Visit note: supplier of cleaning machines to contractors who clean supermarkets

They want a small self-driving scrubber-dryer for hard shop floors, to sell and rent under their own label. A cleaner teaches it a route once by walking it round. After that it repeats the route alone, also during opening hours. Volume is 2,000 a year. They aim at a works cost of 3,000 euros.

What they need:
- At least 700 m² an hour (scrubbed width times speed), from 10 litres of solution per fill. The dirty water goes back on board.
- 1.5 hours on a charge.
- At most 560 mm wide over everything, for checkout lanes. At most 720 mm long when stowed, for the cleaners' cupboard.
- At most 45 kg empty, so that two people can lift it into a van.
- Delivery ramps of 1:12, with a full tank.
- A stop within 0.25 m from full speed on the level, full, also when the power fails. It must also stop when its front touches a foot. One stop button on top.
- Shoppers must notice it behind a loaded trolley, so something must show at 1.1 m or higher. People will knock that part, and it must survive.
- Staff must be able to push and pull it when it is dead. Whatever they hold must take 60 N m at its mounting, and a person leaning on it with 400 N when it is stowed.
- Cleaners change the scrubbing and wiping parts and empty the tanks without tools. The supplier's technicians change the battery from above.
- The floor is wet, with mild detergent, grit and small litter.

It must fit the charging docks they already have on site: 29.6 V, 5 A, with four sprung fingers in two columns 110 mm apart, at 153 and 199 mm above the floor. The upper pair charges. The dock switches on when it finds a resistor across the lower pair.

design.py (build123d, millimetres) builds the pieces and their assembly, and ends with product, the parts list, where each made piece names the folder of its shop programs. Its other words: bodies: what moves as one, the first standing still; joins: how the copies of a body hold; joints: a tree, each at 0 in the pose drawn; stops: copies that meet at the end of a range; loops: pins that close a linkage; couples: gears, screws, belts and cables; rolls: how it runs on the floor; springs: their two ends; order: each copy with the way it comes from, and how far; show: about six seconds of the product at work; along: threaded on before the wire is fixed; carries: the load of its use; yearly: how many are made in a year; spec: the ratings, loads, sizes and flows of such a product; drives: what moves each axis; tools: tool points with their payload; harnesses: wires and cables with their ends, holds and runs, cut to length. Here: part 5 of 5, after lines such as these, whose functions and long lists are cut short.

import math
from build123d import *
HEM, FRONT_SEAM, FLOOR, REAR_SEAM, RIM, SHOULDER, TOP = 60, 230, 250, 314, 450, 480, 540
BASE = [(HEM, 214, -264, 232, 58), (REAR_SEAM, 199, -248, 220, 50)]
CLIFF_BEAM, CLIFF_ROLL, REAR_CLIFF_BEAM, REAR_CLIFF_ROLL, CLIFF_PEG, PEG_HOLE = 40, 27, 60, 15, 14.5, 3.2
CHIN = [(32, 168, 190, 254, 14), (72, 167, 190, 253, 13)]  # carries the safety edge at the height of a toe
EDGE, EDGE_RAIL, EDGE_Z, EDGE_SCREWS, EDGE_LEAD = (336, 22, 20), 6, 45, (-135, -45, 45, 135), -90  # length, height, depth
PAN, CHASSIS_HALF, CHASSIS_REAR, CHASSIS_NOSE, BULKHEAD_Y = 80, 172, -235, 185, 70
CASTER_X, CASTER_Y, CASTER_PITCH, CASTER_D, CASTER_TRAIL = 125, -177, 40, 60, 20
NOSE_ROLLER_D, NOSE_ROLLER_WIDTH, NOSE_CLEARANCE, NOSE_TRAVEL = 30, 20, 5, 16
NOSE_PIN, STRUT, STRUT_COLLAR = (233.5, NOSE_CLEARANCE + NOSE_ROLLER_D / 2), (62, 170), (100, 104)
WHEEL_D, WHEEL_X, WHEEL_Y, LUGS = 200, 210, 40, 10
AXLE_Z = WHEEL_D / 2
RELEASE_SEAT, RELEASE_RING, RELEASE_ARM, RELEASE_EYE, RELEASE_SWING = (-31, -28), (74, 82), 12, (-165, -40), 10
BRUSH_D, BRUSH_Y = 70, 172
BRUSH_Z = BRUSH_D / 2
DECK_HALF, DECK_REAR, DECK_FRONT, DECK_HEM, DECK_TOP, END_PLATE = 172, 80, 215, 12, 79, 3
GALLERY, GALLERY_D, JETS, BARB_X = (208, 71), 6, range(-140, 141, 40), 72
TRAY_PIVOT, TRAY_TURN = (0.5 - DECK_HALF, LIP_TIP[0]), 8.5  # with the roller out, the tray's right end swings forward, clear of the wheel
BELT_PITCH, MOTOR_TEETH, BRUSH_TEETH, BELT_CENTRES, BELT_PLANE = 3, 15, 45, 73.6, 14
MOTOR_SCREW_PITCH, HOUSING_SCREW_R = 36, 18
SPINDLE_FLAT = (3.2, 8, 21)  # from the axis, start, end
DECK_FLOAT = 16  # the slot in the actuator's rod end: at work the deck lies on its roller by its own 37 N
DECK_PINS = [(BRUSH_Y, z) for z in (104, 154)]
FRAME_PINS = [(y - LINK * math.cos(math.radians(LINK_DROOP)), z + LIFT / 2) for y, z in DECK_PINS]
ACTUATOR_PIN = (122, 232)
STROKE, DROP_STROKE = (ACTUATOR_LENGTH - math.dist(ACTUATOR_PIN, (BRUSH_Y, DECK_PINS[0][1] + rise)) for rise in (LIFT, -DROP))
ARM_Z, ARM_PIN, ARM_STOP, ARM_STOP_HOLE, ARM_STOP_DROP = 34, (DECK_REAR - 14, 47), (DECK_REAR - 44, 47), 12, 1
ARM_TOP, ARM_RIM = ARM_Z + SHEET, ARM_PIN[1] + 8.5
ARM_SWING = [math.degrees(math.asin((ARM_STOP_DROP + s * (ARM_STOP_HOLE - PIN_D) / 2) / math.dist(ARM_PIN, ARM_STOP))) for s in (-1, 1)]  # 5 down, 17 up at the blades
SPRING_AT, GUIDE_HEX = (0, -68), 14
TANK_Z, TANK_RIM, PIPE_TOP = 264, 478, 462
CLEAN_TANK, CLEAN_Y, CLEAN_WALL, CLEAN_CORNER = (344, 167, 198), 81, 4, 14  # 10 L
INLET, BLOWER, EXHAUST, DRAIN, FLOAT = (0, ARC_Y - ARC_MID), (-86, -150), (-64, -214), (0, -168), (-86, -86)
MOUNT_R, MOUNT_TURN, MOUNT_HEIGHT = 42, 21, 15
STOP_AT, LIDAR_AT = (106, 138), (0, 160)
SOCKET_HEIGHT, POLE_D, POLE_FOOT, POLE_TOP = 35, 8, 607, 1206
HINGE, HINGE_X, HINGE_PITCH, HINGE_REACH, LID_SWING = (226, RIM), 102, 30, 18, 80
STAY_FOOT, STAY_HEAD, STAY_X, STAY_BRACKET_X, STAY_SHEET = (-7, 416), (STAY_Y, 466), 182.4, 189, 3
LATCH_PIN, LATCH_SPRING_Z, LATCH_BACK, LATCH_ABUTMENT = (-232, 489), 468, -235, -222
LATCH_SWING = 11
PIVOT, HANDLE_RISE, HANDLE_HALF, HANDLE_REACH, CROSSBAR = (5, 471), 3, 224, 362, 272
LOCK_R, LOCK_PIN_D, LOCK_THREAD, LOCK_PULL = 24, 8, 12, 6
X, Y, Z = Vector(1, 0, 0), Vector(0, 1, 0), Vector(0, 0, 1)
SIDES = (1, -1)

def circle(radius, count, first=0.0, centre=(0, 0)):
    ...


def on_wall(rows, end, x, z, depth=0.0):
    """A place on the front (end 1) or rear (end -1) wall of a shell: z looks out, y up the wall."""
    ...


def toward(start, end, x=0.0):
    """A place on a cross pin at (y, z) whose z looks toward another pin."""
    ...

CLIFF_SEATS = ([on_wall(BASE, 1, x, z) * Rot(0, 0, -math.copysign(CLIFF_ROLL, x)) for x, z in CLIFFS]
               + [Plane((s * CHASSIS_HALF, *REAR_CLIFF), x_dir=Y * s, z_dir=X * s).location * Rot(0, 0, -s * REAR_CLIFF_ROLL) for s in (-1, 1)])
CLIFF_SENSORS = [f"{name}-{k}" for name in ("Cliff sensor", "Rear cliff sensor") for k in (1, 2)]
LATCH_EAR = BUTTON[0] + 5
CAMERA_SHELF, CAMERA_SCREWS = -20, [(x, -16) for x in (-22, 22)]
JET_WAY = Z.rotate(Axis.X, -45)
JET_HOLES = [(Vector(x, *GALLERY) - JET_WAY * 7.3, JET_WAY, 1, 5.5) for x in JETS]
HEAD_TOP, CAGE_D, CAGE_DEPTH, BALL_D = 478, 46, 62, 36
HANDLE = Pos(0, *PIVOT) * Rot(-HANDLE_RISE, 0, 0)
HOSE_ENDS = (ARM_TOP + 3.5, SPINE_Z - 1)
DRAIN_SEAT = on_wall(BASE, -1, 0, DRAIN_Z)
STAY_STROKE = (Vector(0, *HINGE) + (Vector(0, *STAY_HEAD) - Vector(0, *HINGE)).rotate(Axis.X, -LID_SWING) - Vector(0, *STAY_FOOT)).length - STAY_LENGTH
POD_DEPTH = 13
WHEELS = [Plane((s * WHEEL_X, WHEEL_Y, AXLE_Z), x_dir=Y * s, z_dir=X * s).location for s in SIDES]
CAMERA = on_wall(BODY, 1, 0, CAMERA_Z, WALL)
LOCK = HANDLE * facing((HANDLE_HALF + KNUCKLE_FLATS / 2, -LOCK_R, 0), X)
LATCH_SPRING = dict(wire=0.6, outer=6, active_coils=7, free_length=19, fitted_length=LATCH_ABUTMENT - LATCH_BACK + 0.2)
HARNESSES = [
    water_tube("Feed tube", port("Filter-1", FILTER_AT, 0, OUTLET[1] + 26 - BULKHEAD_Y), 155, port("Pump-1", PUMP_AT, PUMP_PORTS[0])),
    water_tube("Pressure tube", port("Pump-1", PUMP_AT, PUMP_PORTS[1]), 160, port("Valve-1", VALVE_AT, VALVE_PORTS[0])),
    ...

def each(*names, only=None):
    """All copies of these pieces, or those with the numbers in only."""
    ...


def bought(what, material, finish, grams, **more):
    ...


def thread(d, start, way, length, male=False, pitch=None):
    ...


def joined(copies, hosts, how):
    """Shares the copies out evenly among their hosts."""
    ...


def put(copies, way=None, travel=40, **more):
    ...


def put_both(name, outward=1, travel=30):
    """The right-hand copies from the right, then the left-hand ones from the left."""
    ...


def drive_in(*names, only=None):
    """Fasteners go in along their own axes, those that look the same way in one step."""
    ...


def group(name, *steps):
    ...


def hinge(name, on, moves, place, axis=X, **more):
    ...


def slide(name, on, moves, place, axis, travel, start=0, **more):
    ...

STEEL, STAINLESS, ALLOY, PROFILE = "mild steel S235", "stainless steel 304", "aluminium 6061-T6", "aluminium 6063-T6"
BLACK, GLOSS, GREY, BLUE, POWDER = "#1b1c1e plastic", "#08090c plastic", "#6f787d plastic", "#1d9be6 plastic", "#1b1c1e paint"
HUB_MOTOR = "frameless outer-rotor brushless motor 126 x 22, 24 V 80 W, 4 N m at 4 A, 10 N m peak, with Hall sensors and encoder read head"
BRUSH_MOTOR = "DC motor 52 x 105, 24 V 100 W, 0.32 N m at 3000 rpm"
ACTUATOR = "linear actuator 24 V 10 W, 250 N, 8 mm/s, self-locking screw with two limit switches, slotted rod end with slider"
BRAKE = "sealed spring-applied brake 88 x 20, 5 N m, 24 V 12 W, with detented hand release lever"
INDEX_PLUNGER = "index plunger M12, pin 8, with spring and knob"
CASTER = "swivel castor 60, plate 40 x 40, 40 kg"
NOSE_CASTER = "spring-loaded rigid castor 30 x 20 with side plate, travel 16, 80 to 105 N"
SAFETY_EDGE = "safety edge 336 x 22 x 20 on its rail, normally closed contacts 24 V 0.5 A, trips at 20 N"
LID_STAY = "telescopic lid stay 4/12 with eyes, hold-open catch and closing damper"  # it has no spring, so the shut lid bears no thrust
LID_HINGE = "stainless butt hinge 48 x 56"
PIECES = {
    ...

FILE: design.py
    "Caster plate": bought(CASTER, "steel", "zinc steel", 90), "Caster fork": bought(CASTER, "steel", "zinc steel", 90),
    "Caster wheel": bought(CASTER, "PA6", "dark grey plastic", 55),
    "Nose strut": bought(NOSE_CASTER, "steel", "zinc steel", 190), "Nose fork": bought(NOSE_CASTER, "steel", "zinc steel", 90),
    "Nose roller": bought(NOSE_CASTER, "PA6", "dark grey plastic", 15),
    "Edge rail": bought(SAFETY_EDGE, "aluminium", POWDER, 80, threads=[thread(4, (x, 0, 0), Z, EDGE_RAIL) for x in EDGE_SCREWS]),
    "Safety edge": bought(SAFETY_EDGE, "rubber EPDM", "black rubber", 70),
    "Wheel stator": bought(HUB_MOTOR, "steel", "copper", 1000), "Wheel rotor": bought(HUB_MOTOR, "steel", "steel", 320),
    "Encoder ring": bought("magnetic code ring 54 x 70, 64 pole pairs", "ferrite", BLACK, 12),
    "Brake": bought(BRAKE, "steel", "zinc steel", 450), "Brake release": bought(BRAKE, "steel", "zinc steel", 70),
    "Brake disc": bought(BRAKE, "aluminium", "#5a4a3c plastic", 35),
    "Wheel bearing inner": {"bought": "BEARING 6202"}, "Wheel bearing outer": {"bought": "BEARING 6202"},  # 2RS, C3
    "Brush bearing inner": {"bought": "BEARING 608"}, "Brush bearing outer": {"bought": "BEARING 608"},  # stainless, 2RS
    "Axle circlip": bought("circlip DIN 471 15 x 1", "spring steel", "blackened steel", 1, flexible=True),
    "Hub circlip": bought("circlip DIN 472 35 x 1.75", "spring steel", "blackened steel", 4, flexible=True),
    "Cover seal": {"bought": "ORING 125x2", "material": "rubber NBR"},
    "Wheel seal": bought("lip seal DIN 3760 20 x 32 x 7", "rubber NBR", "black rubber", 6),
    "Spindle seal": bought("lip seal 10 x 22 x 6", "rubber NBR", "black rubber", 3),
    "Battery": bought("LiFePO4 battery pack 25.6 V 20 Ah, with 40 A management and protection board and thermistor", "ABS", "#23408e plastic", 4000),
    "Blower mount": bought("rubber mount 15 x 15, M4 male and female", "rubber NR", "black rubber", 8,
                           threads=[thread(4, (0, 0, 0), Z, 7), thread(4, (0, 0, MOUNT_HEIGHT), Z, 6, True)]),
    "Blower": bought("bypass vacuum blower 24 V 130 W, 7 kPa", "steel", "zinc steel", 1050, threads=[thread(4, (x, y, 0), Z, 7) for x, y in circle(MOUNT_R, 3, MOUNT_TURN)]),
    "Air hose": bought("push-on hose cuff 30 x 39, for a 32 spigot", "rubber EPDM", "black rubber", 20),
    "Suction hose": bought("wire-wound stretch hose 32, 150 to 400 long, with push-on cuffs", "rubber EPDM", "black rubber", 60),
    "Exhaust hose": bought("push-on hose 24 x 30, for a 25 spigot", "rubber EPDM", "black rubber", 28),
    "Hose tail": bought("straight pipe connector 32 with flange", "ABS", BLACK, 17),
    "Sleeve seal": bought("push-in pipe seal 32 x 44 x 10", "rubber EPDM", "black rubber", 8),
    "Scupper hose": bought("push-on hose 12 x 16", "rubber EPDM", "black rubber", 12),
    "Tail grommet": bought("pipe grommet 32 x 38 x 2.5", "rubber EPDM", "black rubber", 3.5),
    "Probe grommet": bought("pipe grommet 19 x 25 x 2.5", "rubber EPDM", "black rubber", 2.3),
    "Filter grommet": bought("pipe grommet 10 x 16 x 2.5", "rubber EPDM", "black rubber", 1.4),

    "Hatch washer": bought("nylon sealing washer 5.1 x 11 x 1", "PA6", "white plastic", 0.09),
    "Tank pad": bought("self-adhesive rubber foot 20 x 6.5", "rubber EPDM", "black rubber", 2),
    "Battery cushion": bought("self-adhesive foam block 25 x 50 x 14", "foam", "black rubber", 2),
    "Hose clip": bought("stepless hose clip 25", STAINLESS, "stainless steel", 4, flexible=True),
    "Drain hose": bought("elbow hose 18 x 25, for 19 spigots", "rubber EPDM", "black rubber", 45),
    "Filter": bought("mesh strainer with bowl, shut-off tap and a 10 stem for a tank valve", "PP", "white plastic", 70),
    "Pump": bought("diaphragm pump 24 V 8 W, 50 to 300 mL/min, on rubber feet", "PP", BLACK, 180),
    "Valve": bought("solenoid valve 24 V 5 W, shut without power", "PP", BLACK, 90),
    "Link bush": bought("flanged polymer bush 8 x 10 x 4", "acetal (POM)", "white plastic", 0.4),
    "Pivot bush": bought("flanged acetal bush 14 x 16 x 9", "acetal (POM)", BLACK, 0.9),
    "Pin spacer": bought("nylon spacer 8.2 x 12 x 18", "PA6", "white plastic", 1.3),
    "Lift actuator": bought(ACTUATOR, "aluminium", "aluminium", 380), "Actuator rod": bought(ACTUATOR, "aluminium", "aluminium", 35),
    "Rod slider": bought(ACTUATOR, "acetal (POM)", "white plastic", 1.3),
    "Wheel grommet": bought("slit cable grommet 5 x 18 x 2.5", "rubber EPDM", "black rubber", 2),
    "Brake grommet": bought("slit cable grommet 3 x 9 x 2.5", "rubber EPDM", "black rubber", 0.7),
    "Floor grommet": bought("slit cable grommet 4 x 20 x 3", "rubber EPDM", "black rubber", 3),
    "Tie mount": bought("self-adhesive cable tie mount 19 x 19", "PA6", "white plastic", 0.8),
    "Gallery plug": bought("sealing plug for a 6 bore", "rubber EPDM", "black rubber", 0.3),
    "Hose fitting": bought("push-in fitting M5 for 6 tube", STAINLESS, "stainless steel", 5, threads=[thread(5, (0, 0, 0), -Z, 4, True)]),
    "Brush motor": bought(BRUSH_MOTOR, "steel", "zinc steel", 930, threads=[thread(4, (s * MOTOR_SCREW_PITCH / 2, 0, 0), -Z, 8) for s in SIDES]),
    "Motor shaft": bought(BRUSH_MOTOR, "steel", "steel", 9),
    "Motor pulley": bought("timing pulley HTD 3M, 15 teeth, D bore 6", "aluminium", "aluminium", 4),
    "Brush pulley": bought("timing pulley HTD 3M, 45 teeth, D bore 8", "aluminium", "aluminium", 42, threads=[thread(4, (0, SPINDLE_FLAT[0], BELT_PLANE), Y, 17)]),
    "Belt": bought("timing belt HTD 240-3M-9", "rubber CR", "black rubber", 6),
    "Brush roller": bought("roller brush 70 x 334, nylon tufts on a PP core", "PA6", "#3a3d42 plastic", 380),
    "Thumb screw": bought("knurled thumb screw DIN 464 M4 x 12", STAINLESS, "stainless steel", 8, threads=[thread(4, (0, 0, 0), -Z, 12, True)]),
    "Squeegee knob": bought("knurled thumb screw DIN 464 M5 x 10", STAINLESS, "stainless steel", 16, threads=[thread(5, (0, 0, 0), -Z, 10, True)]),
    "Contact stud": bought("weld stud ISO 13918 PT M4 x 15", "brass C260", "nickel", 1.5, threads=[thread(4, (0, 0, 1), Z, 14, True)]),
    "Drain spout": bought("bulkhead hose connector M24 x 2, 19 barb", "PP", BLACK, 10, threads=[thread(24, (0, 0, 2), Z, 12, True, 2), thread(24, (0, 0, 0), -Z, 13, True, 2)]),
    "Drain probe": bought("bulkhead stem 19 for a tank valve, M24 x 2 with O-ring, 19 barb", "PP", BLACK, 9, threads=[thread(24, (0, 0, 0), Z, 12, True, 2)]),
    "Spout nut": bought("plastic back nut M24 x 2", "PP", BLACK, 3, threads=[thread(24, (0, 0, 0), Z, 7, pitch=2)]),
    "Drain seal": bought("flat seal 24 x 32 x 2", "rubber EPDM", "black rubber", 1),
    "Ultrasonic sensor": bought("sealed ultrasonic range sensor 5 V 0.1 W, snap-in 19", "ABS", BLACK, 12),
    **{name: bought(f"infrared cliff sensor 5 V 0.1 W, M18 x 1 with peg, eye angled {beam} degrees, open collector, low while it sees the floor", "PC", "#3a0d10 plastic", 8,
                    threads=[thread(18, (0, 0, 0), -Z, POD_DEPTH, True, 1)]) for name, beam in (("Cliff sensor", CLIFF_BEAM), ("Rear cliff sensor", REAR_CLIFF_BEAM))},
    "Sensor ring": bought("knurled panel ring M18 x 1", "PA6", BLACK, 1, threads=[thread(18, (0, 0, 0), Z, 5, pitch=1)]),
    "Camera": bought("depth camera with colour camera for wall codes, USB 5 V 3 W", "aluminium", POWDER, 75, threads=[thread(4, (x, CAMERA_SHELF, z), Y, 8) for x, z in CAMERA_SCREWS]),
    "Float ball": bought("hollow float ball 36, wall 4", "PP", "white plastic", 12),
    "Tank grommet": bought("tank grommet 16 x 22", "rubber EPDM", "black rubber", 2),
    "Drain grommet": bought("tank grommet 25 x 31", "rubber EPDM", "black rubber", 3),
    "Outlet valve": bought("self-closing tank valve, opened by a 10 stem, with O-ring", "PP", "white plastic", 5),
    "Drain valve": bought("self-closing tank valve, opened by a 19 stem, with O-ring", "PP", "white plastic", 9),
    "Tank handle": bought("strap handle with two well nuts, 130 centres, 25 kg", "rubber EPDM", "black rubber", 25),
    "Tank gasket": bought("self-adhesive hollow sponge D seal 10 x 8, endless, 0.04 N/mm at 2 squeeze", "foam", "black rubber", 20),
    "Level sensor": bought("self-adhesive capacitive level sensor 5 V 0.03 W, senses water through a tank's wall", "PC", "white plastic", 12),
    "Axle bush": bought("cable entry bush 7 x 8, potted with silicone", "PA6", BLACK, 0.2),
    "Sealing washer": bought("nylon sealing washer 4.3 x 9 x 1", "PA6", "white plastic", 0.06),
    "Latch pin": bought("slotted spring pin ISO 8752 3 x 10", STAINLESS, "stainless steel", 0.3, flexible=True),
    "Lower leaf": bought(LID_HINGE, STAINLESS, "stainless steel", 42), "Upper leaf": bought(LID_HINGE, STAINLESS, "stainless steel", 36),
    "Stay tube": bought(LID_STAY, "steel", POWDER, 45), "Stay rod": bought(LID_STAY, STAINLESS, "chrome", 20),
    "Computer": bought("navigation computer 12 V 15 W, with heat sink, CAN, inertial unit, Wi-Fi and 4G", "aluminium", "aluminium", 260),
    "Fan": bought("axial fan 40 x 10, 12 V 1 W, 3 L/s", "PBT", BLACK, 14),
    "Trunk socket": bought("Micro-Fit panel-mount housing 2x4", "PA6", BLACK, 2),
    "Main switch": {"bought": "SWITCH rocker"},
    "Touchscreen": bought("touchscreen module 3.5 inch, 5 V 1 W, with adhesive gasket", "glass", "#3d558f plastic", 70),
    "Stop button": bought("latching emergency stop button 22 mm, two normally closed contacts, 24 V 3 A", "PC", "#e3262a plastic", 40, threads=[thread(22, (0, 0, 0), -Z, 12, True, 1)]),
    "Button ring": bought("knurled panel ring M22 x 1", "PA6", BLACK, 2, threads=[thread(22, (0, 0, 0), -Z, 6, pitch=1)]),
    "Status light": bought("LED light bar 12 V 0.5 W, blue", "PC", BLUE, 8),
    "Lidar": bought("360 degree lidar 5 V 2 W, 25 m", "PC", GLOSS, 110),
    "Turret post": bought("spacer 3.2 x 5 x 20", "aluminium", POWDER, 0.6),
    "Flag pole": bought("pultruded glass-fibre rod 8", "glass fibre", "white plastic", 58),
    "Wave washer": bought("wave spring washer 14.5 x 21 x 0.3, free height 1.6, 70 N/mm", "spring steel", "blackened steel", 0.4, flexible=True),
    "Handle lock": bought(INDEX_PLUNGER, "steel", "blackened steel", 18, threads=[thread(LOCK_THREAD, (0, 0, 0), -Z, 24, True, 1.75)]),
    "Lock pin": bought(INDEX_PLUNGER, "steel", "blackened steel", 16),
}

HANDS = {1: "right", 2: "left"}
BODIES = {
    "frame": [],
    **{f"{hand} wheel": each("Hub", "Tyre", "Wheel cover", "Wheel rotor", "Encoder ring", "Outer spacer", "Hub circlip", "Wheel seal", "Cover seal", "Brake disc", only=[k])
       + each("Wheel bearing outer", only=[2 * k - 1, 2 * k]) + each("Wheel screw", only=range(5 * k - 4, 5 * k + 1)) for k, hand in HANDS.items()},
    **{f"{hand} caster {part}": [f"Caster {part}-{k}"] for k, hand in HANDS.items() for part in ("fork", "wheel")},
    **{f"{hand} brake release": [f"Brake release-{k}"] for k, hand in HANDS.items()},
    "lower link": ["Lift link-1", *each("Link bush")[:4]], "upper link": ["Lift link-2", *each("Link bush")[4:8]],
    "actuator": ["Lift actuator-1"], "actuator rod": ["Actuator rod-1"], "rod slider": ["Rod slider-1"],
    "nose fork": ["Nose fork-1"], "nose roller": ["Nose roller-1"],
    "deck": each("Brush hood", "Deck cheek", "Deck nut", "Deck screw", "Arm nut", "Arm screw", "Arm bracket", "Gallery plug", "Hose fitting", "Drive plate", "End screw",
                 "Spindle housing", "Housing screw", "Spindle seal", "Brush bearing outer", "Brush motor", "Motor screw", "Belt", "Belt cover", "Belt cover nut",
                 "Belt cover screw", "Idler cap", "Thumb screw", "Debris tray", "Tray lip", "Corner plate", "Corner screw")
    + each("Lift pin", "Pin clip", only=[3, 4, 6, 7]) + each("Pin spacer", only=[1, 2]),
    "brush": each("Spindle", "Brush pulley", "Pulley screw", "Brush roller", "Idler", "Brush bearing inner"),
    "motor shaft": each("Motor shaft", "Motor pulley"),
    "squeegee": each("Squeegee frame", "Rear blade", "Front blade", "Rear band", "Front band", "Blade screw", "Blade nut", "Knob insert", "Squeegee knob", "Squeegee arm",
                     "Arm spigot", "Guide nut", "Spring guide", "Squeegee spring", "Suction hose") + each("Link bush")[8:] + ["Port seal-1"],
    "float": ["Float ball-1"],
    "lid": each("Top surround", "Lid panel", "Lid liner", "Tank gasket", "Latch pin", "Latch spring", "Upper leaf", "Upper hinge screw", "Hinge washer", "Hinge nut", "Liner screw",
                "Panel screw", "Stay bracket", "Stay bracket screw", "Stay bracket nut", "Stay nut", "Fan", "Fan screw", "Trunk socket", "Head board", "Head screw",
                "Computer", "Computer screw", "Main switch", "Touchscreen", "Stop button", "Button ring", "Status light", "Lidar", "Turret post", "Turret screw",
                "Turret cap", "Flag socket", "Socket nut", "Flag sleeve", "Sealing washer") + each("Stay pin")[:2] + each("Tie mount")[4:],
    "latch": ["Latch-1"], "lock pin": ["Lock pin-1"], "flag": each("Flag pole", "Finial", "Pennant"),
    **{f"{hand} stay {part}": [f"Stay {part}-{k}"] for k, hand in HANDS.items() for part in ("tube", "rod")},
    "handle": each("Knuckle", "Handle lock", "Pivot bush", "Knuckle screw", "Side arm", "Grip bar", "Grip sleeve", "Crossbar", "Elbow half", "Tee half",
                   "Upper joint screw", "Lower joint screw"),
}

# Of the pressed pairs, inserts are melted in, hoses stretched on, well nuts expanded, and grommets held by their grooves
JOINS = [
    ["Air hose-1", "Hose tail-2", "press"], *joined(each("Hose clip"), ["Drain hose-1"], "clamp"), ["Tray lip-1", "Debris tray-1", "clamp"],
    *joined(each("Link bush")[:8], each("Lift link"), "press"), *joined(each("Link bush")[8:], ["Squeegee arm-1"], "press"),
    *joined(each("Caster nut", "Brake nut", "Body nut", "Box nut"), ["Chassis-1"], "press"),
    *joined(each("Bulkhead nut", "Lift nut", "Dosing nut"), ["Bulkhead-1"], "press"),
    *joined(each("Deck nut", "Arm nut", "Gallery plug"), ["Brush hood-1"], "press"),
    *[pair for name, host in (("Shell nut", "Shell rail"), ("Rail nut", "Shell rail"), ("Battery tray nut", "Battery tray"),
                              ("Belt cover nut", "Drive plate"), ("Front frame nut", "Front frame"), ("Nose nut", "Nose cheek"), ("Strut nut", "Nose post"),
                              ("Guide nut", "Squeegee arm"), ("Blade nut", "Rear band"), ("Stay nut", "Stay bracket"), ("Knob insert", "Squeegee frame"), ("Pivot bush", "Knuckle"),
                              ("Wheel bearing inner", "Axle"), ("Wheel bearing outer", "Hub"), ("Wheel seal", "Hub"), ("Wheel stator", "Axle"),
                              ("Spindle seal", "Spindle housing"), ("Motor pulley", "Motor shaft"), ("Latch pin", "Lid liner"),
                              ("Air hose", "Blower"), ("Exhaust hose", "Blower"), ("Suction hose", "Arm spigot"), ("Drain hose", "Drain spout"), ("Drain hose", "Drain probe"),
                              ("Drain grommet", "Recovery tank"), ("Drain valve", "Drain grommet"), ("Outlet valve", "Tank grommet"),
                              ("Float head", "Recovery tank"), ("Axle bush", "Axle"), ("Tank handle", "Clean tank"), ("Filler cap", "Clean tank"), ("Tank grommet", "Clean tank"),
                              ("Wheel grommet", "Control box"), ("Brake grommet", "Control box"), ("Floor grommet", "Body"), ("Hatch insert", "Body"),
                              ("Scupper hose", "Body"), ("Sleeve seal", "Recovery tank"), ("Tail grommet", "Service hatch"), ("Probe grommet", "Service hatch"),
                              ("Filter grommet", "Service hatch"))
      for pair in joined(each(name), each(host), "press")],
    *joined(each("Brush bearing inner"), ["Spindle-1", "Spindle-1", "Idler-1"], "press"),
    *joined(each("Brush bearing outer")[:2], ["Spindle housing-1"], "press"),
    ["Brush bearing outer-3", "Idler cap-1", "glue"],  # epoxy between the ribs that centre it
    *[pair for name, host in (("Tyre", "Hub"), ("Wheel rotor", "Hub"), ("Encoder ring", "Hub"), ("Battery pad", "Battery tray"), ("Level sensor", "Body"),
                              ("Port seal", "Squeegee arm"), ("Hatch gasket", "Body"), ("Tank pad", "Service hatch"), ("Battery cushion", "Service hatch"),
                              ("Front seal", "Control box"), ("Rear seal", "Control box"), ("Sensor window", "Body"), ("Tank gasket", "Lid liner"),
                              ("Touchscreen", "Lid panel"), ("Status light", "Lid panel"), ("Flag sleeve", "Flag socket"), ("Flag pole", "Flag sleeve"), ("Finial", "Flag pole"),
                              ("Pennant", "Flag pole"), ("Grip sleeve", "Grip bar"))
      for pair in joined(each(name), each(host), "glue")],
    *joined(each("Tie mount"), ["Body-1", "Lid liner-1"], "glue"), ["Hose tail-1", "Body-1", "glue"],
    *joined(each("Nose cheek", "Nose post"), ["Nose frame-1"], "weld"),  # MIG
    *joined(each("Contact stud"), each("Contact"), "weld"),  # by capacitor discharge, which leaves the face unmarked
    *joined(each("Pivot boss"), each("Pivot plate"), "weld"), *joined(each("Stop pin"), each("Pivot plate"), "weld"), ["Arm spigot-1", "Squeegee arm-1", "weld"],  # TIG
    *joined(each("Head cover", "Float cage"), ["Float head-1"], "weld"),  # ultrasonic
    *[[tank, foot, "rests"] for foot, tank, _ in joined(each("Tank pad"), each("Recovery tank", "Clean tank"), "rests")],
    ["Debris basket-1", "Recovery tank-1", "rests"],
    *joined(each("Ultrasonic sensor"), ["Base shell-1"], "snap"),
    *joined(each("Main switch", "Trunk socket"), ["Lid liner-1"], "snap"),
]

LIFT_WAY = Plane(toward(DECK_PINS[0], ACTUATOR_PIN)).z_dir
JOINTS = [
    *[joint for s, hand in zip(SIDES, HANDS.values()) for joint in (
        hinge(f"{hand} wheel", "frame", f"{hand} wheel", (s * WHEEL_X, WHEEL_Y, AXLE_Z), -X),
        hinge(f"{hand} caster swivel", "frame", f"{hand} caster fork", (s * CASTER_X, CASTER_Y, PAN - 10), Z),
        hinge(f"{hand} caster wheel", f"{hand} caster fork", f"{hand} caster wheel", (s * CASTER_X, CASTER_Y - CASTER_TRAIL, CASTER_D / 2), -X))],
    *[hinge(f"{hand} brake release", "frame", f"{hand} brake release", (wheel * Pos(0, 0, sum(RELEASE_SEAT) / 2)).position, range=[0, RELEASE_SWING],
            holds_by=[f"Brake release-{k}", f"Brake-{k}"]) for (k, hand), wheel in zip(HANDS.items(), WHEELS)],
    slide("nose spring", "frame", "nose fork", (0, NOSE_PIN[0], STRUT[0] + 20), Z, NOSE_TRAVEL),
    hinge("nose roller", "nose fork", "nose roller", (0, *NOSE_PIN), -X),
    hinge("actuator pivot", "frame", "actuator", (0, *ACTUATOR_PIN)),
    slide("lift", "actuator", "actuator rod", (0, *DECK_PINS[0]), LIFT_WAY, STROKE, DROP_STROKE),
    slide("deck float", "actuator rod", "rod slider", (0, *DECK_PINS[0]), LIFT_WAY, DECK_FLOAT),
    hinge("lower link", "frame", "lower link", (0, *FRAME_PINS[0])),
    hinge("upper link", "frame", "upper link", (0, *FRAME_PINS[1])),
    hinge("deck", "lower link", "deck", (0, *DECK_PINS[0])),
    hinge("brush", "deck", "brush", (-DECK_HALF, BRUSH_Y, BRUSH_Z), -X),
    hinge("brush motor", "deck", "motor shaft", (-DECK_HALF, BRUSH_Y, BRUSH_Z + BELT_CENTRES), -X),
    hinge("squeegee float", "deck", "squeegee", (0, *ARM_PIN), -X, range=ARM_SWING, after={"lift": STROKE / 3, "deck float": 0}),  # on the floor it can only rise
    # The ball lies loose in its cage, and the water lifts it onto its seat
    slide("float", "frame", "float", (*FLOAT, PIPE_TOP - CAGE_DEPTH / 2), Z, CAGE_DEPTH - 2 - math.sqrt(BALL_D ** 2 / 4 - 36) - math.sqrt(BALL_D ** 2 / 4 - 144), holds_by="load"),
    hinge("handle", "frame", "handle", (HANDLE_HALF, *PIVOT), -X, range=[0, 90], after={"handle lock": LOCK_PULL}, holds_by=["Lock pin-1", "Pivot plate-1"]),
    slide("handle lock", "handle", "lock pin", LOCK.position, X, LOCK_PULL),
    hinge("lid", "frame", "lid", (HINGE_X, *HINGE), -X, range=[0, LID_SWING], after={"latch": LATCH_SWING}, holds_by=["Stay tube-1", "Stay rod-1"]),
    hinge("latch", "lid", "latch", (LATCH_EAR, *LATCH_PIN), range=[0, LATCH_SWING]),
    *[joint for s, hand in zip(SIDES, HANDS.values()) for joint in (
        hinge(f"{hand} stay pivot", "lid", f"{hand} stay tube", (s * STAY_X, *STAY_HEAD)),
        slide(f"{hand} stay", f"{hand} stay tube", f"{hand} stay rod", (s * STAY_X, *STAY_HEAD), Plane(toward(STAY_HEAD, STAY_FOOT)).z_dir, STAY_STROKE, after={"latch": LATCH_SWING}))],
    hinge("flag", "lid", "flag", (*LIDAR_AT, POLE_FOOT - 4), range=[-45, 45], flexes="Flag sleeve-1"),  # the sleeve bends every way
]


def wheel_steps(k, out):
    bearing = lambda n: each("Wheel bearing inner", "Wheel bearing outer", only=[n])
    return [put(each("Brake", "Brake disc", "Brake release", only=[k]), out), *drive_in("Brake screw", only=range(3 * k - 2, 3 * k + 1)),
            group(f"{HANDS[k]} wheel", put(f"Hub-{k}"), put(f"Tyre-{k}", -out, 60), put(f"Wheel seal-{k}", -out), put(bearing(2 * k - 1), out, 50),
                  put(f"Outer spacer-{k}", out), put(f"Axle-{k}", -out, 60), put(f"Inner spacer-{k}", out), put(bearing(2 * k), out),
                  *[put(f"{name}-{k}", out, 45) for name in ("Hub circlip", "Axle circlip", "Encoder ring", "Wheel rotor", "Wheel stator", "Cover seal", "Wheel cover")],
                  put(f"Axle bush-{k}", -out),
                  *drive_in("Wheel screw", only=range(5 * k - 4, 5 * k + 1))),
            put(f"@{HANDS[k]} wheel", out, 70)]


def pivot_steps(k, out):
    return [group(f"{HANDS[k]} pivot", put(f"Pivot plate-{k}"), put(f"Pivot boss-{k}", out), put(each("Stop pin", only=[2 * k - 1, 2 * k]), out)),
            put(f"@{HANDS[k]} pivot", out), put(f"Backing plate-{k}", -out)]


def pin_steps(*numbers):
    return [put(each("Lift pin", only=numbers), X, 78), put(each("Pin clip", only=numbers), -Y, 10)]


def cliff_steps(*numbers):
    return [put(copy, Plane(CLIFF_SEATS[k - 1]).z_dir * side, 30) for k in numbers for copy, side in ((CLIFF_SENSORS[k - 1], 1), (f"Sensor ring-{k}", -1))]


def brush_bearing(k):
    return each("Brush bearing inner", "Brush bearing outer", only=[k])


REAR_OUT, NOSE_OUT, FRONT_OUT = Plane(DRAIN_SEAT).z_dir, Plane(on_wall(BASE, 1, 0, HEM)).z_dir, Plane(CAMERA).z_dir
# The last steps are the operator's: tanks, roller, tray and squeegee come out of the finished robot the same way
LID_OPEN = {copy: (0, 0, 500) for copy in BODIES["lid"] + BODIES["latch"]}  # it swings up
ORDER = [
    put("Chassis"), *drive_in("Caster nut", "Brake nut", "Body nut", "Box nut"),
    *[put(each("Caster plate", "Caster fork", "Caster wheel", only=[k]), -Z) for k in HANDS], put("Caster screw", -Z, 90),
    put("Axle block", Y, 70),
    group("bulkhead", put("Bulkhead"), *drive_in("Bulkhead nut", "Lift nut", "Dosing nut"), put("Lift bracket", Y), *drive_in("Lift screw")),
    put("@bulkhead", Y, 150), *drive_in("Bulkhead screw"),
    *[step for k, s in zip(HANDS, SIDES) for step in (
        group(f"{HANDS[k]} rail", put(f"Shell rail-{k}"), *drive_in("Rail nut", "Shell nut", only=[2 * k - 1, 2 * k])), put(f"@{HANDS[k]} rail", X * s))],
    *[put(each("Rail screw", only=[2 * k - 1, 2 * k]), path=[(-35 * s, 0, 0), (0, 0, 50)]) for k, s in zip(HANDS, SIDES)],
    *wheel_steps(1, X), *wheel_steps(2, -X), put("Axle plate", Z, 10), *drive_in("Axle screw"), *cliff_steps(3, 4),
    group("battery tray", put("Battery tray"), *drive_in("Battery tray nut"), put("Battery pad", Z)),
    put("@battery tray", path=[(0, 0, 5), (-4, 0, 0), (0, 0, 170)]), *drive_in("Battery tray screw"),
    group("spindle", put("Spindle housing"), put("Spindle seal", -X), put(brush_bearing(1), -X), put(brush_bearing(2), -X), put("Spindle", X, 50)),
    group("idler bearing", put("Idler"), put(brush_bearing(3), X)),
    group("idler", put("Idler cap"), put("@idler bearing", -X)),
    group("rear band", put("Rear band"), *drive_in("Blade nut")),
    group("squeegee", put("Squeegee frame"), *drive_in("Knob insert"), put("Rear blade", -Y), put("@rear band", -Y), put("Front blade", Y), put("Front band", Y),
          *drive_in("Blade screw")),
    group("squeegee arm", put("Squeegee arm"), put("Arm spigot", Z), *drive_in("Guide nut"), put("Link bush-9", X), put("Link bush-10", -X), put("Port seal", -Z),
          put("Spring guide", Z), put("Squeegee spring", Z, 65)),
    group("drive plate", put("Drive plate"), *drive_in("Belt cover nut"), put("@spindle", X), *drive_in("Housing screw"),
          put(each("Brush motor", "Motor shaft"), X), *drive_in("Motor screw")),
    group("deck", put("Brush hood"), *drive_in("Deck nut", "Arm nut"), *put_both("Gallery plug"), put("Hose fitting", Z), put("Deck cheek", Z), *drive_in("Deck screw"),
          put("Arm bracket", -Y), *drive_in("Arm screw"), put("@drive plate", -X, 110), put("Corner plate", X), *drive_in("End screw", "Corner screw"),
          put("Brush pulley", -X), put("Pulley screw", Z, 20), put("Motor pulley", -X), put("Belt", in_place="wound"), put("Belt cover", -X), *drive_in("Belt cover screw"),
          put("@squeegee arm", -Z), *pin_steps(6, 7)),
    put("@deck", -Z, 170),
    *[step for k in (1, 2) for step in (
        group(f"link {k}", put(f"Lift link-{k}"), put(each("Link bush", only=[4 * k - 3, 4 * k - 2]), X), put(each("Link bush", only=[4 * k - 1, 4 * k]), -X)),
        put(f"@link {k}", Z, 160))],
    put(each("Lift actuator", "Actuator rod", "Rod slider"), Z, 160), put(each("Pin spacer")[:2], Y, 25), put(each("Pin spacer")[2:], Z, 25),
    *pin_steps(1, 2, 3, 4, 5),
    put("Pump", Y, 30), put("Valve", Y, 30), put("Filter", Y, 30), *drive_in("Dosing screw"),
    group("nose frame", put("Nose frame"), *put_both("Nose cheek"), put("Nose post", -Z)),
    group("nose", put("@nose frame"), *drive_in("Nose nut", "Strut nut"), put(each("Nose strut", "Nose fork", "Nose roller"), Y), *drive_in("Strut screw")),
    put("@nose", Y, 100), *drive_in("Nose screw"),
    put("Control box", Z, 175), *drive_in("Box screw"),
    put("Power board", Z, 120), put("Wheel driver", Z, 120), *drive_in("Board screw"), put(each("Wheel grommet", "Brake grommet"), Z, 130),
    put(each("Front seal", "Rear seal"), Z, 40),
    *[group(f"contact {k}", put(f"Contact-{k}"), put(each("Contact stud", only=[2 * k - 1, 2 * k]), -REAR_OUT)) for k in range(1, 5)],
    group("base", put("Base shell"), *[put(f"@contact {k}", REAR_OUT) for k in range(1, 5)], *drive_in("Contact washer", "Contact nut", "Terminal nut"),
          put(each("Edge rail", "Safety edge"), Plane(on_wall(CHIN, 1, 0, EDGE_Z)).z_dir), *drive_in("Edge screw"),
          put("Drain spout", REAR_OUT), put("Spout nut-1", -REAR_OUT), put("Drain seal", REAR_OUT), put("Drain cap", REAR_OUT), *cliff_steps(1, 2)),
    put("@base", Z, 250), *drive_in("Shell screw"),
    put("Ultrasonic sensor", NOSE_OUT),
    group("drain", put("Drain hose"), put("Hose clip-1", Z, 15), put("Hose clip-2", REAR_OUT, 15), put("Drain probe", Z)),
    put("@drain", path=[tuple(REAR_OUT * -30), (0, 0, 230)]),
    group("body", put("Body"), group("front frame", put("Front frame"), *drive_in("Front frame nut"), put("Camera", -FRONT_OUT), *drive_in("Camera screw")),
          put("@front frame", -FRONT_OUT), *drive_in("Front frame screw"), put("Sensor window", FRONT_OUT),
          put(each("Tie mount")[:2], -FRONT_OUT), put(each("Tie mount")[2:4] + each("Level sensor"), X),
          *pivot_steps(1, X), *pivot_steps(2, -X), *drive_in("Plate screw", "Hatch insert"), put("Hatch gasket", Z, 210), put("Scupper hose", -Z)),
    put("Suction hose", Z, 220), put("@body", Z, 200), *drive_in("Seam screw"), put("Spout nut-2", Z, 220), put("Floor grommet", Z, 220), put("Hose tail-1", Z, 240),
    # The blower, battery and box cover go in and come out through the hatch
    group("blower", put("Blower"), put("Blower mount", -Z), put("Exhaust hose", -Z), put("Air hose", Z), put("Hose tail-2", Z)),
    put("@blower", path=[(0, 0, 12), (0, 28, 0), (0, 0, 380)]), put("Mount screw", -Z, 90), put("Battery", Z, 380),
    put("Box cover", path=[(0, -3, 0), (0, 0, 270)]), *drive_in("Box cover screw"),
    group("hatch", put("Service hatch"), put(each("Tail grommet", "Probe grommet", "Filter grommet", "Tank pad"), Z), put("Battery cushion", -Z)),
    put("@hatch", Z, 220), put("Hatch washer", Z, 200), *drive_in("Body screw", "Hatch screw"),
    group("float", put("Float cage"), put("Float ball", Z, 70), put("Float head", Z), put("Head cover", Z)),
    group("recovery tank", put("Recovery tank"), put(each("Sleeve seal", "Drain grommet"), -Z), put("Drain valve", -Z), put("@float", Z, 95), put("Debris basket", Z, 55)),
    group("clean tank", put("Clean tank"), put("Tank grommet", -Z), put("Outlet valve", -Z), put("Tank handle", Z), put("Filler cap", Z)),
    group("turret", put("Turret cap"), put("Flag socket", Z), *drive_in("Socket nut"), put("Flag sleeve", Z)),
    group("panel", put("Lid panel"), put("Touchscreen", Z), put("Status light", Z), put("Stop button", Z), put("Button ring", -Z), put("Lidar", -Z, 55),
          put("Turret post", Z), put("@turret", Z), *drive_in("Turret screw")),
    group("surround", put("Top surround"), put(each("Upper leaf", "Lower leaf", only=[1]), Y), put(each("Upper leaf", "Lower leaf", only=[2]), Y),
          *drive_in("Upper hinge screw", "Hinge washer", "Hinge nut")),
    group("stays", put("Stay bracket"), *drive_in("Stay nut"),
          *[step for k, s in zip(HANDS, SIDES) for step in (put(each("Stay tube", "Stay rod", only=[k]), -Z), put(f"Stay pin-{k}", X * -s, 22))]),
    group("lid", put("Lid liner"), put("Tank gasket", -Z), put(each("Tie mount")[4:], Z), put("Main switch", -Z), put("Trunk socket", Z),
          put("Latch spring", -Y), put("Latch", -Y), *put_both("Latch pin"),
          put("@stays", -Z), *drive_in("Stay bracket screw", "Stay bracket nut"),
          put("Head board", Z), put("Computer", Z), put("Fan", Z), *drive_in("Head screw", "Fan screw", "Computer screw"),
          put("@surround", Z, 100), put("Sealing washer", -Z), *drive_in("Liner screw"), put("@panel", Z), *drive_in("Panel screw")),
    put("@lid", path=[(0, 7, 0), (0, 0, 100)]), *drive_in("Lower hinge screw"),
    *[put(f"Stay pin-{k + 2}", path=[(-25 * s, 0, 0), (0, 0, 70)], aside=LID_OPEN) for k, s in zip(HANDS, SIDES)],
    *[group(f"{HANDS[k]} arm", put(f"Knuckle-{k}"), put(f"Pivot bush-{2 * k - 1}", X), put(f"Pivot bush-{2 * k}", -X), put(f"Side arm-{k}", -Plane(HANDLE).y_dir),
            *drive_in("Knuckle screw", only=[k])) for k in HANDS],
    put("@right arm", X), put("@left arm", -X), *put_both("Wave washer"), *drive_in("Pivot washer", "Pivot screw"), put(each("Handle lock", "Lock pin"), X),
    put(each("Elbow half", "Tee half", only=[2, 4]), -Plane(HANDLE).z_dir), group("grip", put("Grip bar"), put("Grip sleeve", X, 270)), put("@grip", Plane(HANDLE).z_dir),
    put("Crossbar", Plane(HANDLE).z_dir), put(each("Elbow half", "Tee half", only=[1, 3]), Plane(HANDLE).z_dir), *drive_in("Upper joint screw", "Lower joint screw"),
    put("@recovery tank", Z, 240, aside=LID_OPEN), put("@clean tank", Z, 240, aside=LID_OPEN),
    group("flag", put("Flag pole"), put("Pennant", Y), put("Finial", Z)), put("@flag", Z),
    group("tray", put("Debris tray"), put("Tray lip", Z)),
    put("@tray", X.rotate(Axis.Z, TRAY_TURN), 450, turn={"at": (*TRAY_PIVOT, 0), "axis": tuple(Z), "angle": TRAY_TURN}),
    put("Brush roller", X, 430), put("@idler", X, 110), put("Thumb screw", X, 100),
    put("@squeegee", path=[(0, 0, -4), (460, 0, 0)]), *[put(f"Squeegee knob-{k}", path=[(0, 0, 10.5), (-120 * s, 0, 0)]) for k, s in zip(HANDS, SIDES)],
]

product = {
    "name": "Compact autonomous scrubber-dryer",
    "yearly": 2000,
    "pieces": PIECES, "bodies": BODIES, "joins": JOINS, "joints": JOINTS, "order": ORDER, "harnesses": HARNESSES,
    "loops": [{"between": ["upper link", "deck"], "at": (0, *DECK_PINS[1]), "axis": tuple(X)},
              {"between": ["rod slider", "deck"], "at": (0, *DECK_PINS[0]), "axis": tuple(X)},
              *[{"between": [f"{hand} stay rod", "frame"], "at": (s * STAY_X, *STAY_FOOT), "axis": tuple(X)} for s, hand in zip(SIDES, HANDS.values())]],
    "couples": [{"follows": "brush motor", "drive": "brush", "between": ["Motor pulley-1", "Brush pulley-1"], "belt": "Belt-1"}],
    "stops": [{"joint": "handle", "at": 0, "between": ["Knuckle-1", "Stop pin-1"]}, {"joint": "handle", "at": 90, "between": ["Knuckle-1", "Stop pin-2"]},
              {"joint": "lid", "at": 0, "between": ["Top surround-1", "Body-1"]},
              *[{"joint": "lid", "at": LID_SWING, "between": [f"Stay rod-{k}", f"Stay tube-{k}"]} for k in HANDS],
              {"joint": "latch", "at": 0, "between": ["Latch-1", "Top surround-1"]}, {"joint": "latch", "at": LATCH_SWING, "between": ["Latch-1", "Lid liner-1"]},
              *[{"joint": "deck float", "at": travel, "between": ["Rod slider-1", "Actuator rod-1"]} for travel in (0, DECK_FLOAT)],
              *[{"joint": f"{hand} brake release", "at": swing, "between": [f"Brake release-{k}", f"Brake-{k}"]} for k, hand in HANDS.items() for swing in (0, RELEASE_SWING)],
              *[{"joint": "nose spring", "at": travel, "between": ["Nose fork-1", "Nose strut-1"]} for travel in (0, NOSE_TRAVEL)],
              *[{"joint": "handle lock", "at": travel, "between": ["Lock pin-1", "Handle lock-1"]} for travel in (0, LOCK_PULL)],
              *[{"joint": "squeegee float", "at": swing, "between": ["Squeegee arm-1", "Lift pin-7"]} for swing in ARM_SWING]],
    "springs": [{"copy": "Squeegee spring-1", "from": ["squeegee", (*SPRING_AT, ARM_TOP)], "to": ["frame", (*SPRING_AT, PAN)]},
                {"copy": "Suction hose-1", "from": ["squeegee", (*INLET, HOSE_ENDS[0])], "to": ["frame", (*INLET, HOSE_ENDS[1])]},
                {"copy": "Latch spring-1", "from": ["latch", (0, LATCH_BACK, LATCH_SPRING_Z)], "to": ["lid", (0, LATCH_BACK + LATCH_SPRING["fitted_length"], LATCH_SPRING_Z)]}],
    "rolls": {"along": tuple(Y), "wheels": [[f"{hand} wheel", f"Tyre-{k}"] for k, hand in HANDS.items()]
              + [[f"{hand} caster wheel", f"Caster wheel-{k}"] for k, hand in HANDS.items()]},
    "drives": [*[{"joint": f"{hand} wheel", "by": [f"Wheel stator-{k}", f"Wheel rotor-{k}"], "rated": 4, "peak": 10, "speed": 450, "brake": True} for k, hand in HANDS.items()],
               {"joint": "brush", "by": ["Brush motor-1", "Motor shaft-1"], "rated": 0.9, "peak": 1.8, "speed": 6000},
               {"joint": "lift", "by": ["Lift actuator-1", "Actuator rod-1"], "rated": 250, "peak": 300, "speed": 8, "brake": True}],
    "tools": [{"on": "Clean tank-1", "at": (0, CLEAN_Y, TANK_Z + CLEAN_TANK[2] / 2), "payload_kg": 10}],
    "carries": [{"on": ["Clean tank-1"], "newtons": 100}, {"on": ["Recovery tank-1"], "newtons": 110}],
    "spec": {"grams": 34000, "volts": 25.6, "watts": 330, "run_hours": 1.5, "loads": [{"joint": "handle", "newton_metres": 60}],
             "flows": [{"of": "water", "bar": 0.5, "in": (BARB_X, GALLERY[0], DECK_TOP + 12), "out": tuple(JET_HOLES[0][0] + JET_WAY * 2), "bore": 0.8},
                       {"of": "air", "bar": 0.07, "in": (*INLET, 20), "out": (*EXHAUST, PAN), "bore": 16}]},
    "show": [{"move": {"lift": DROP_STROKE, "deck float": -DROP_STROKE}, "seconds": 1},
             {"move": {"roll": 1100, "brush": 7200}, "seconds": 2, "steady": True},
             {"move": {"lift": 0, "deck float": 0}, "seconds": 1},
             {"move": {"lift": STROKE, "deck float": 0, "roll": 0}, "seconds": 2.6},
             {"move": {"handle lock": LOCK_PULL, **{f"{hand} brake release": RELEASE_SWING for hand in HANDS.values()}}, "seconds": 0.3},
             {"move": {"handle": 90}, "seconds": 0.8},
             {"move": {"handle": 0, "latch": LATCH_SWING}, "seconds": 0.8},
             {"move": {"lid": LID_SWING, "handle lock": 0}, "seconds": 1.2}],
}
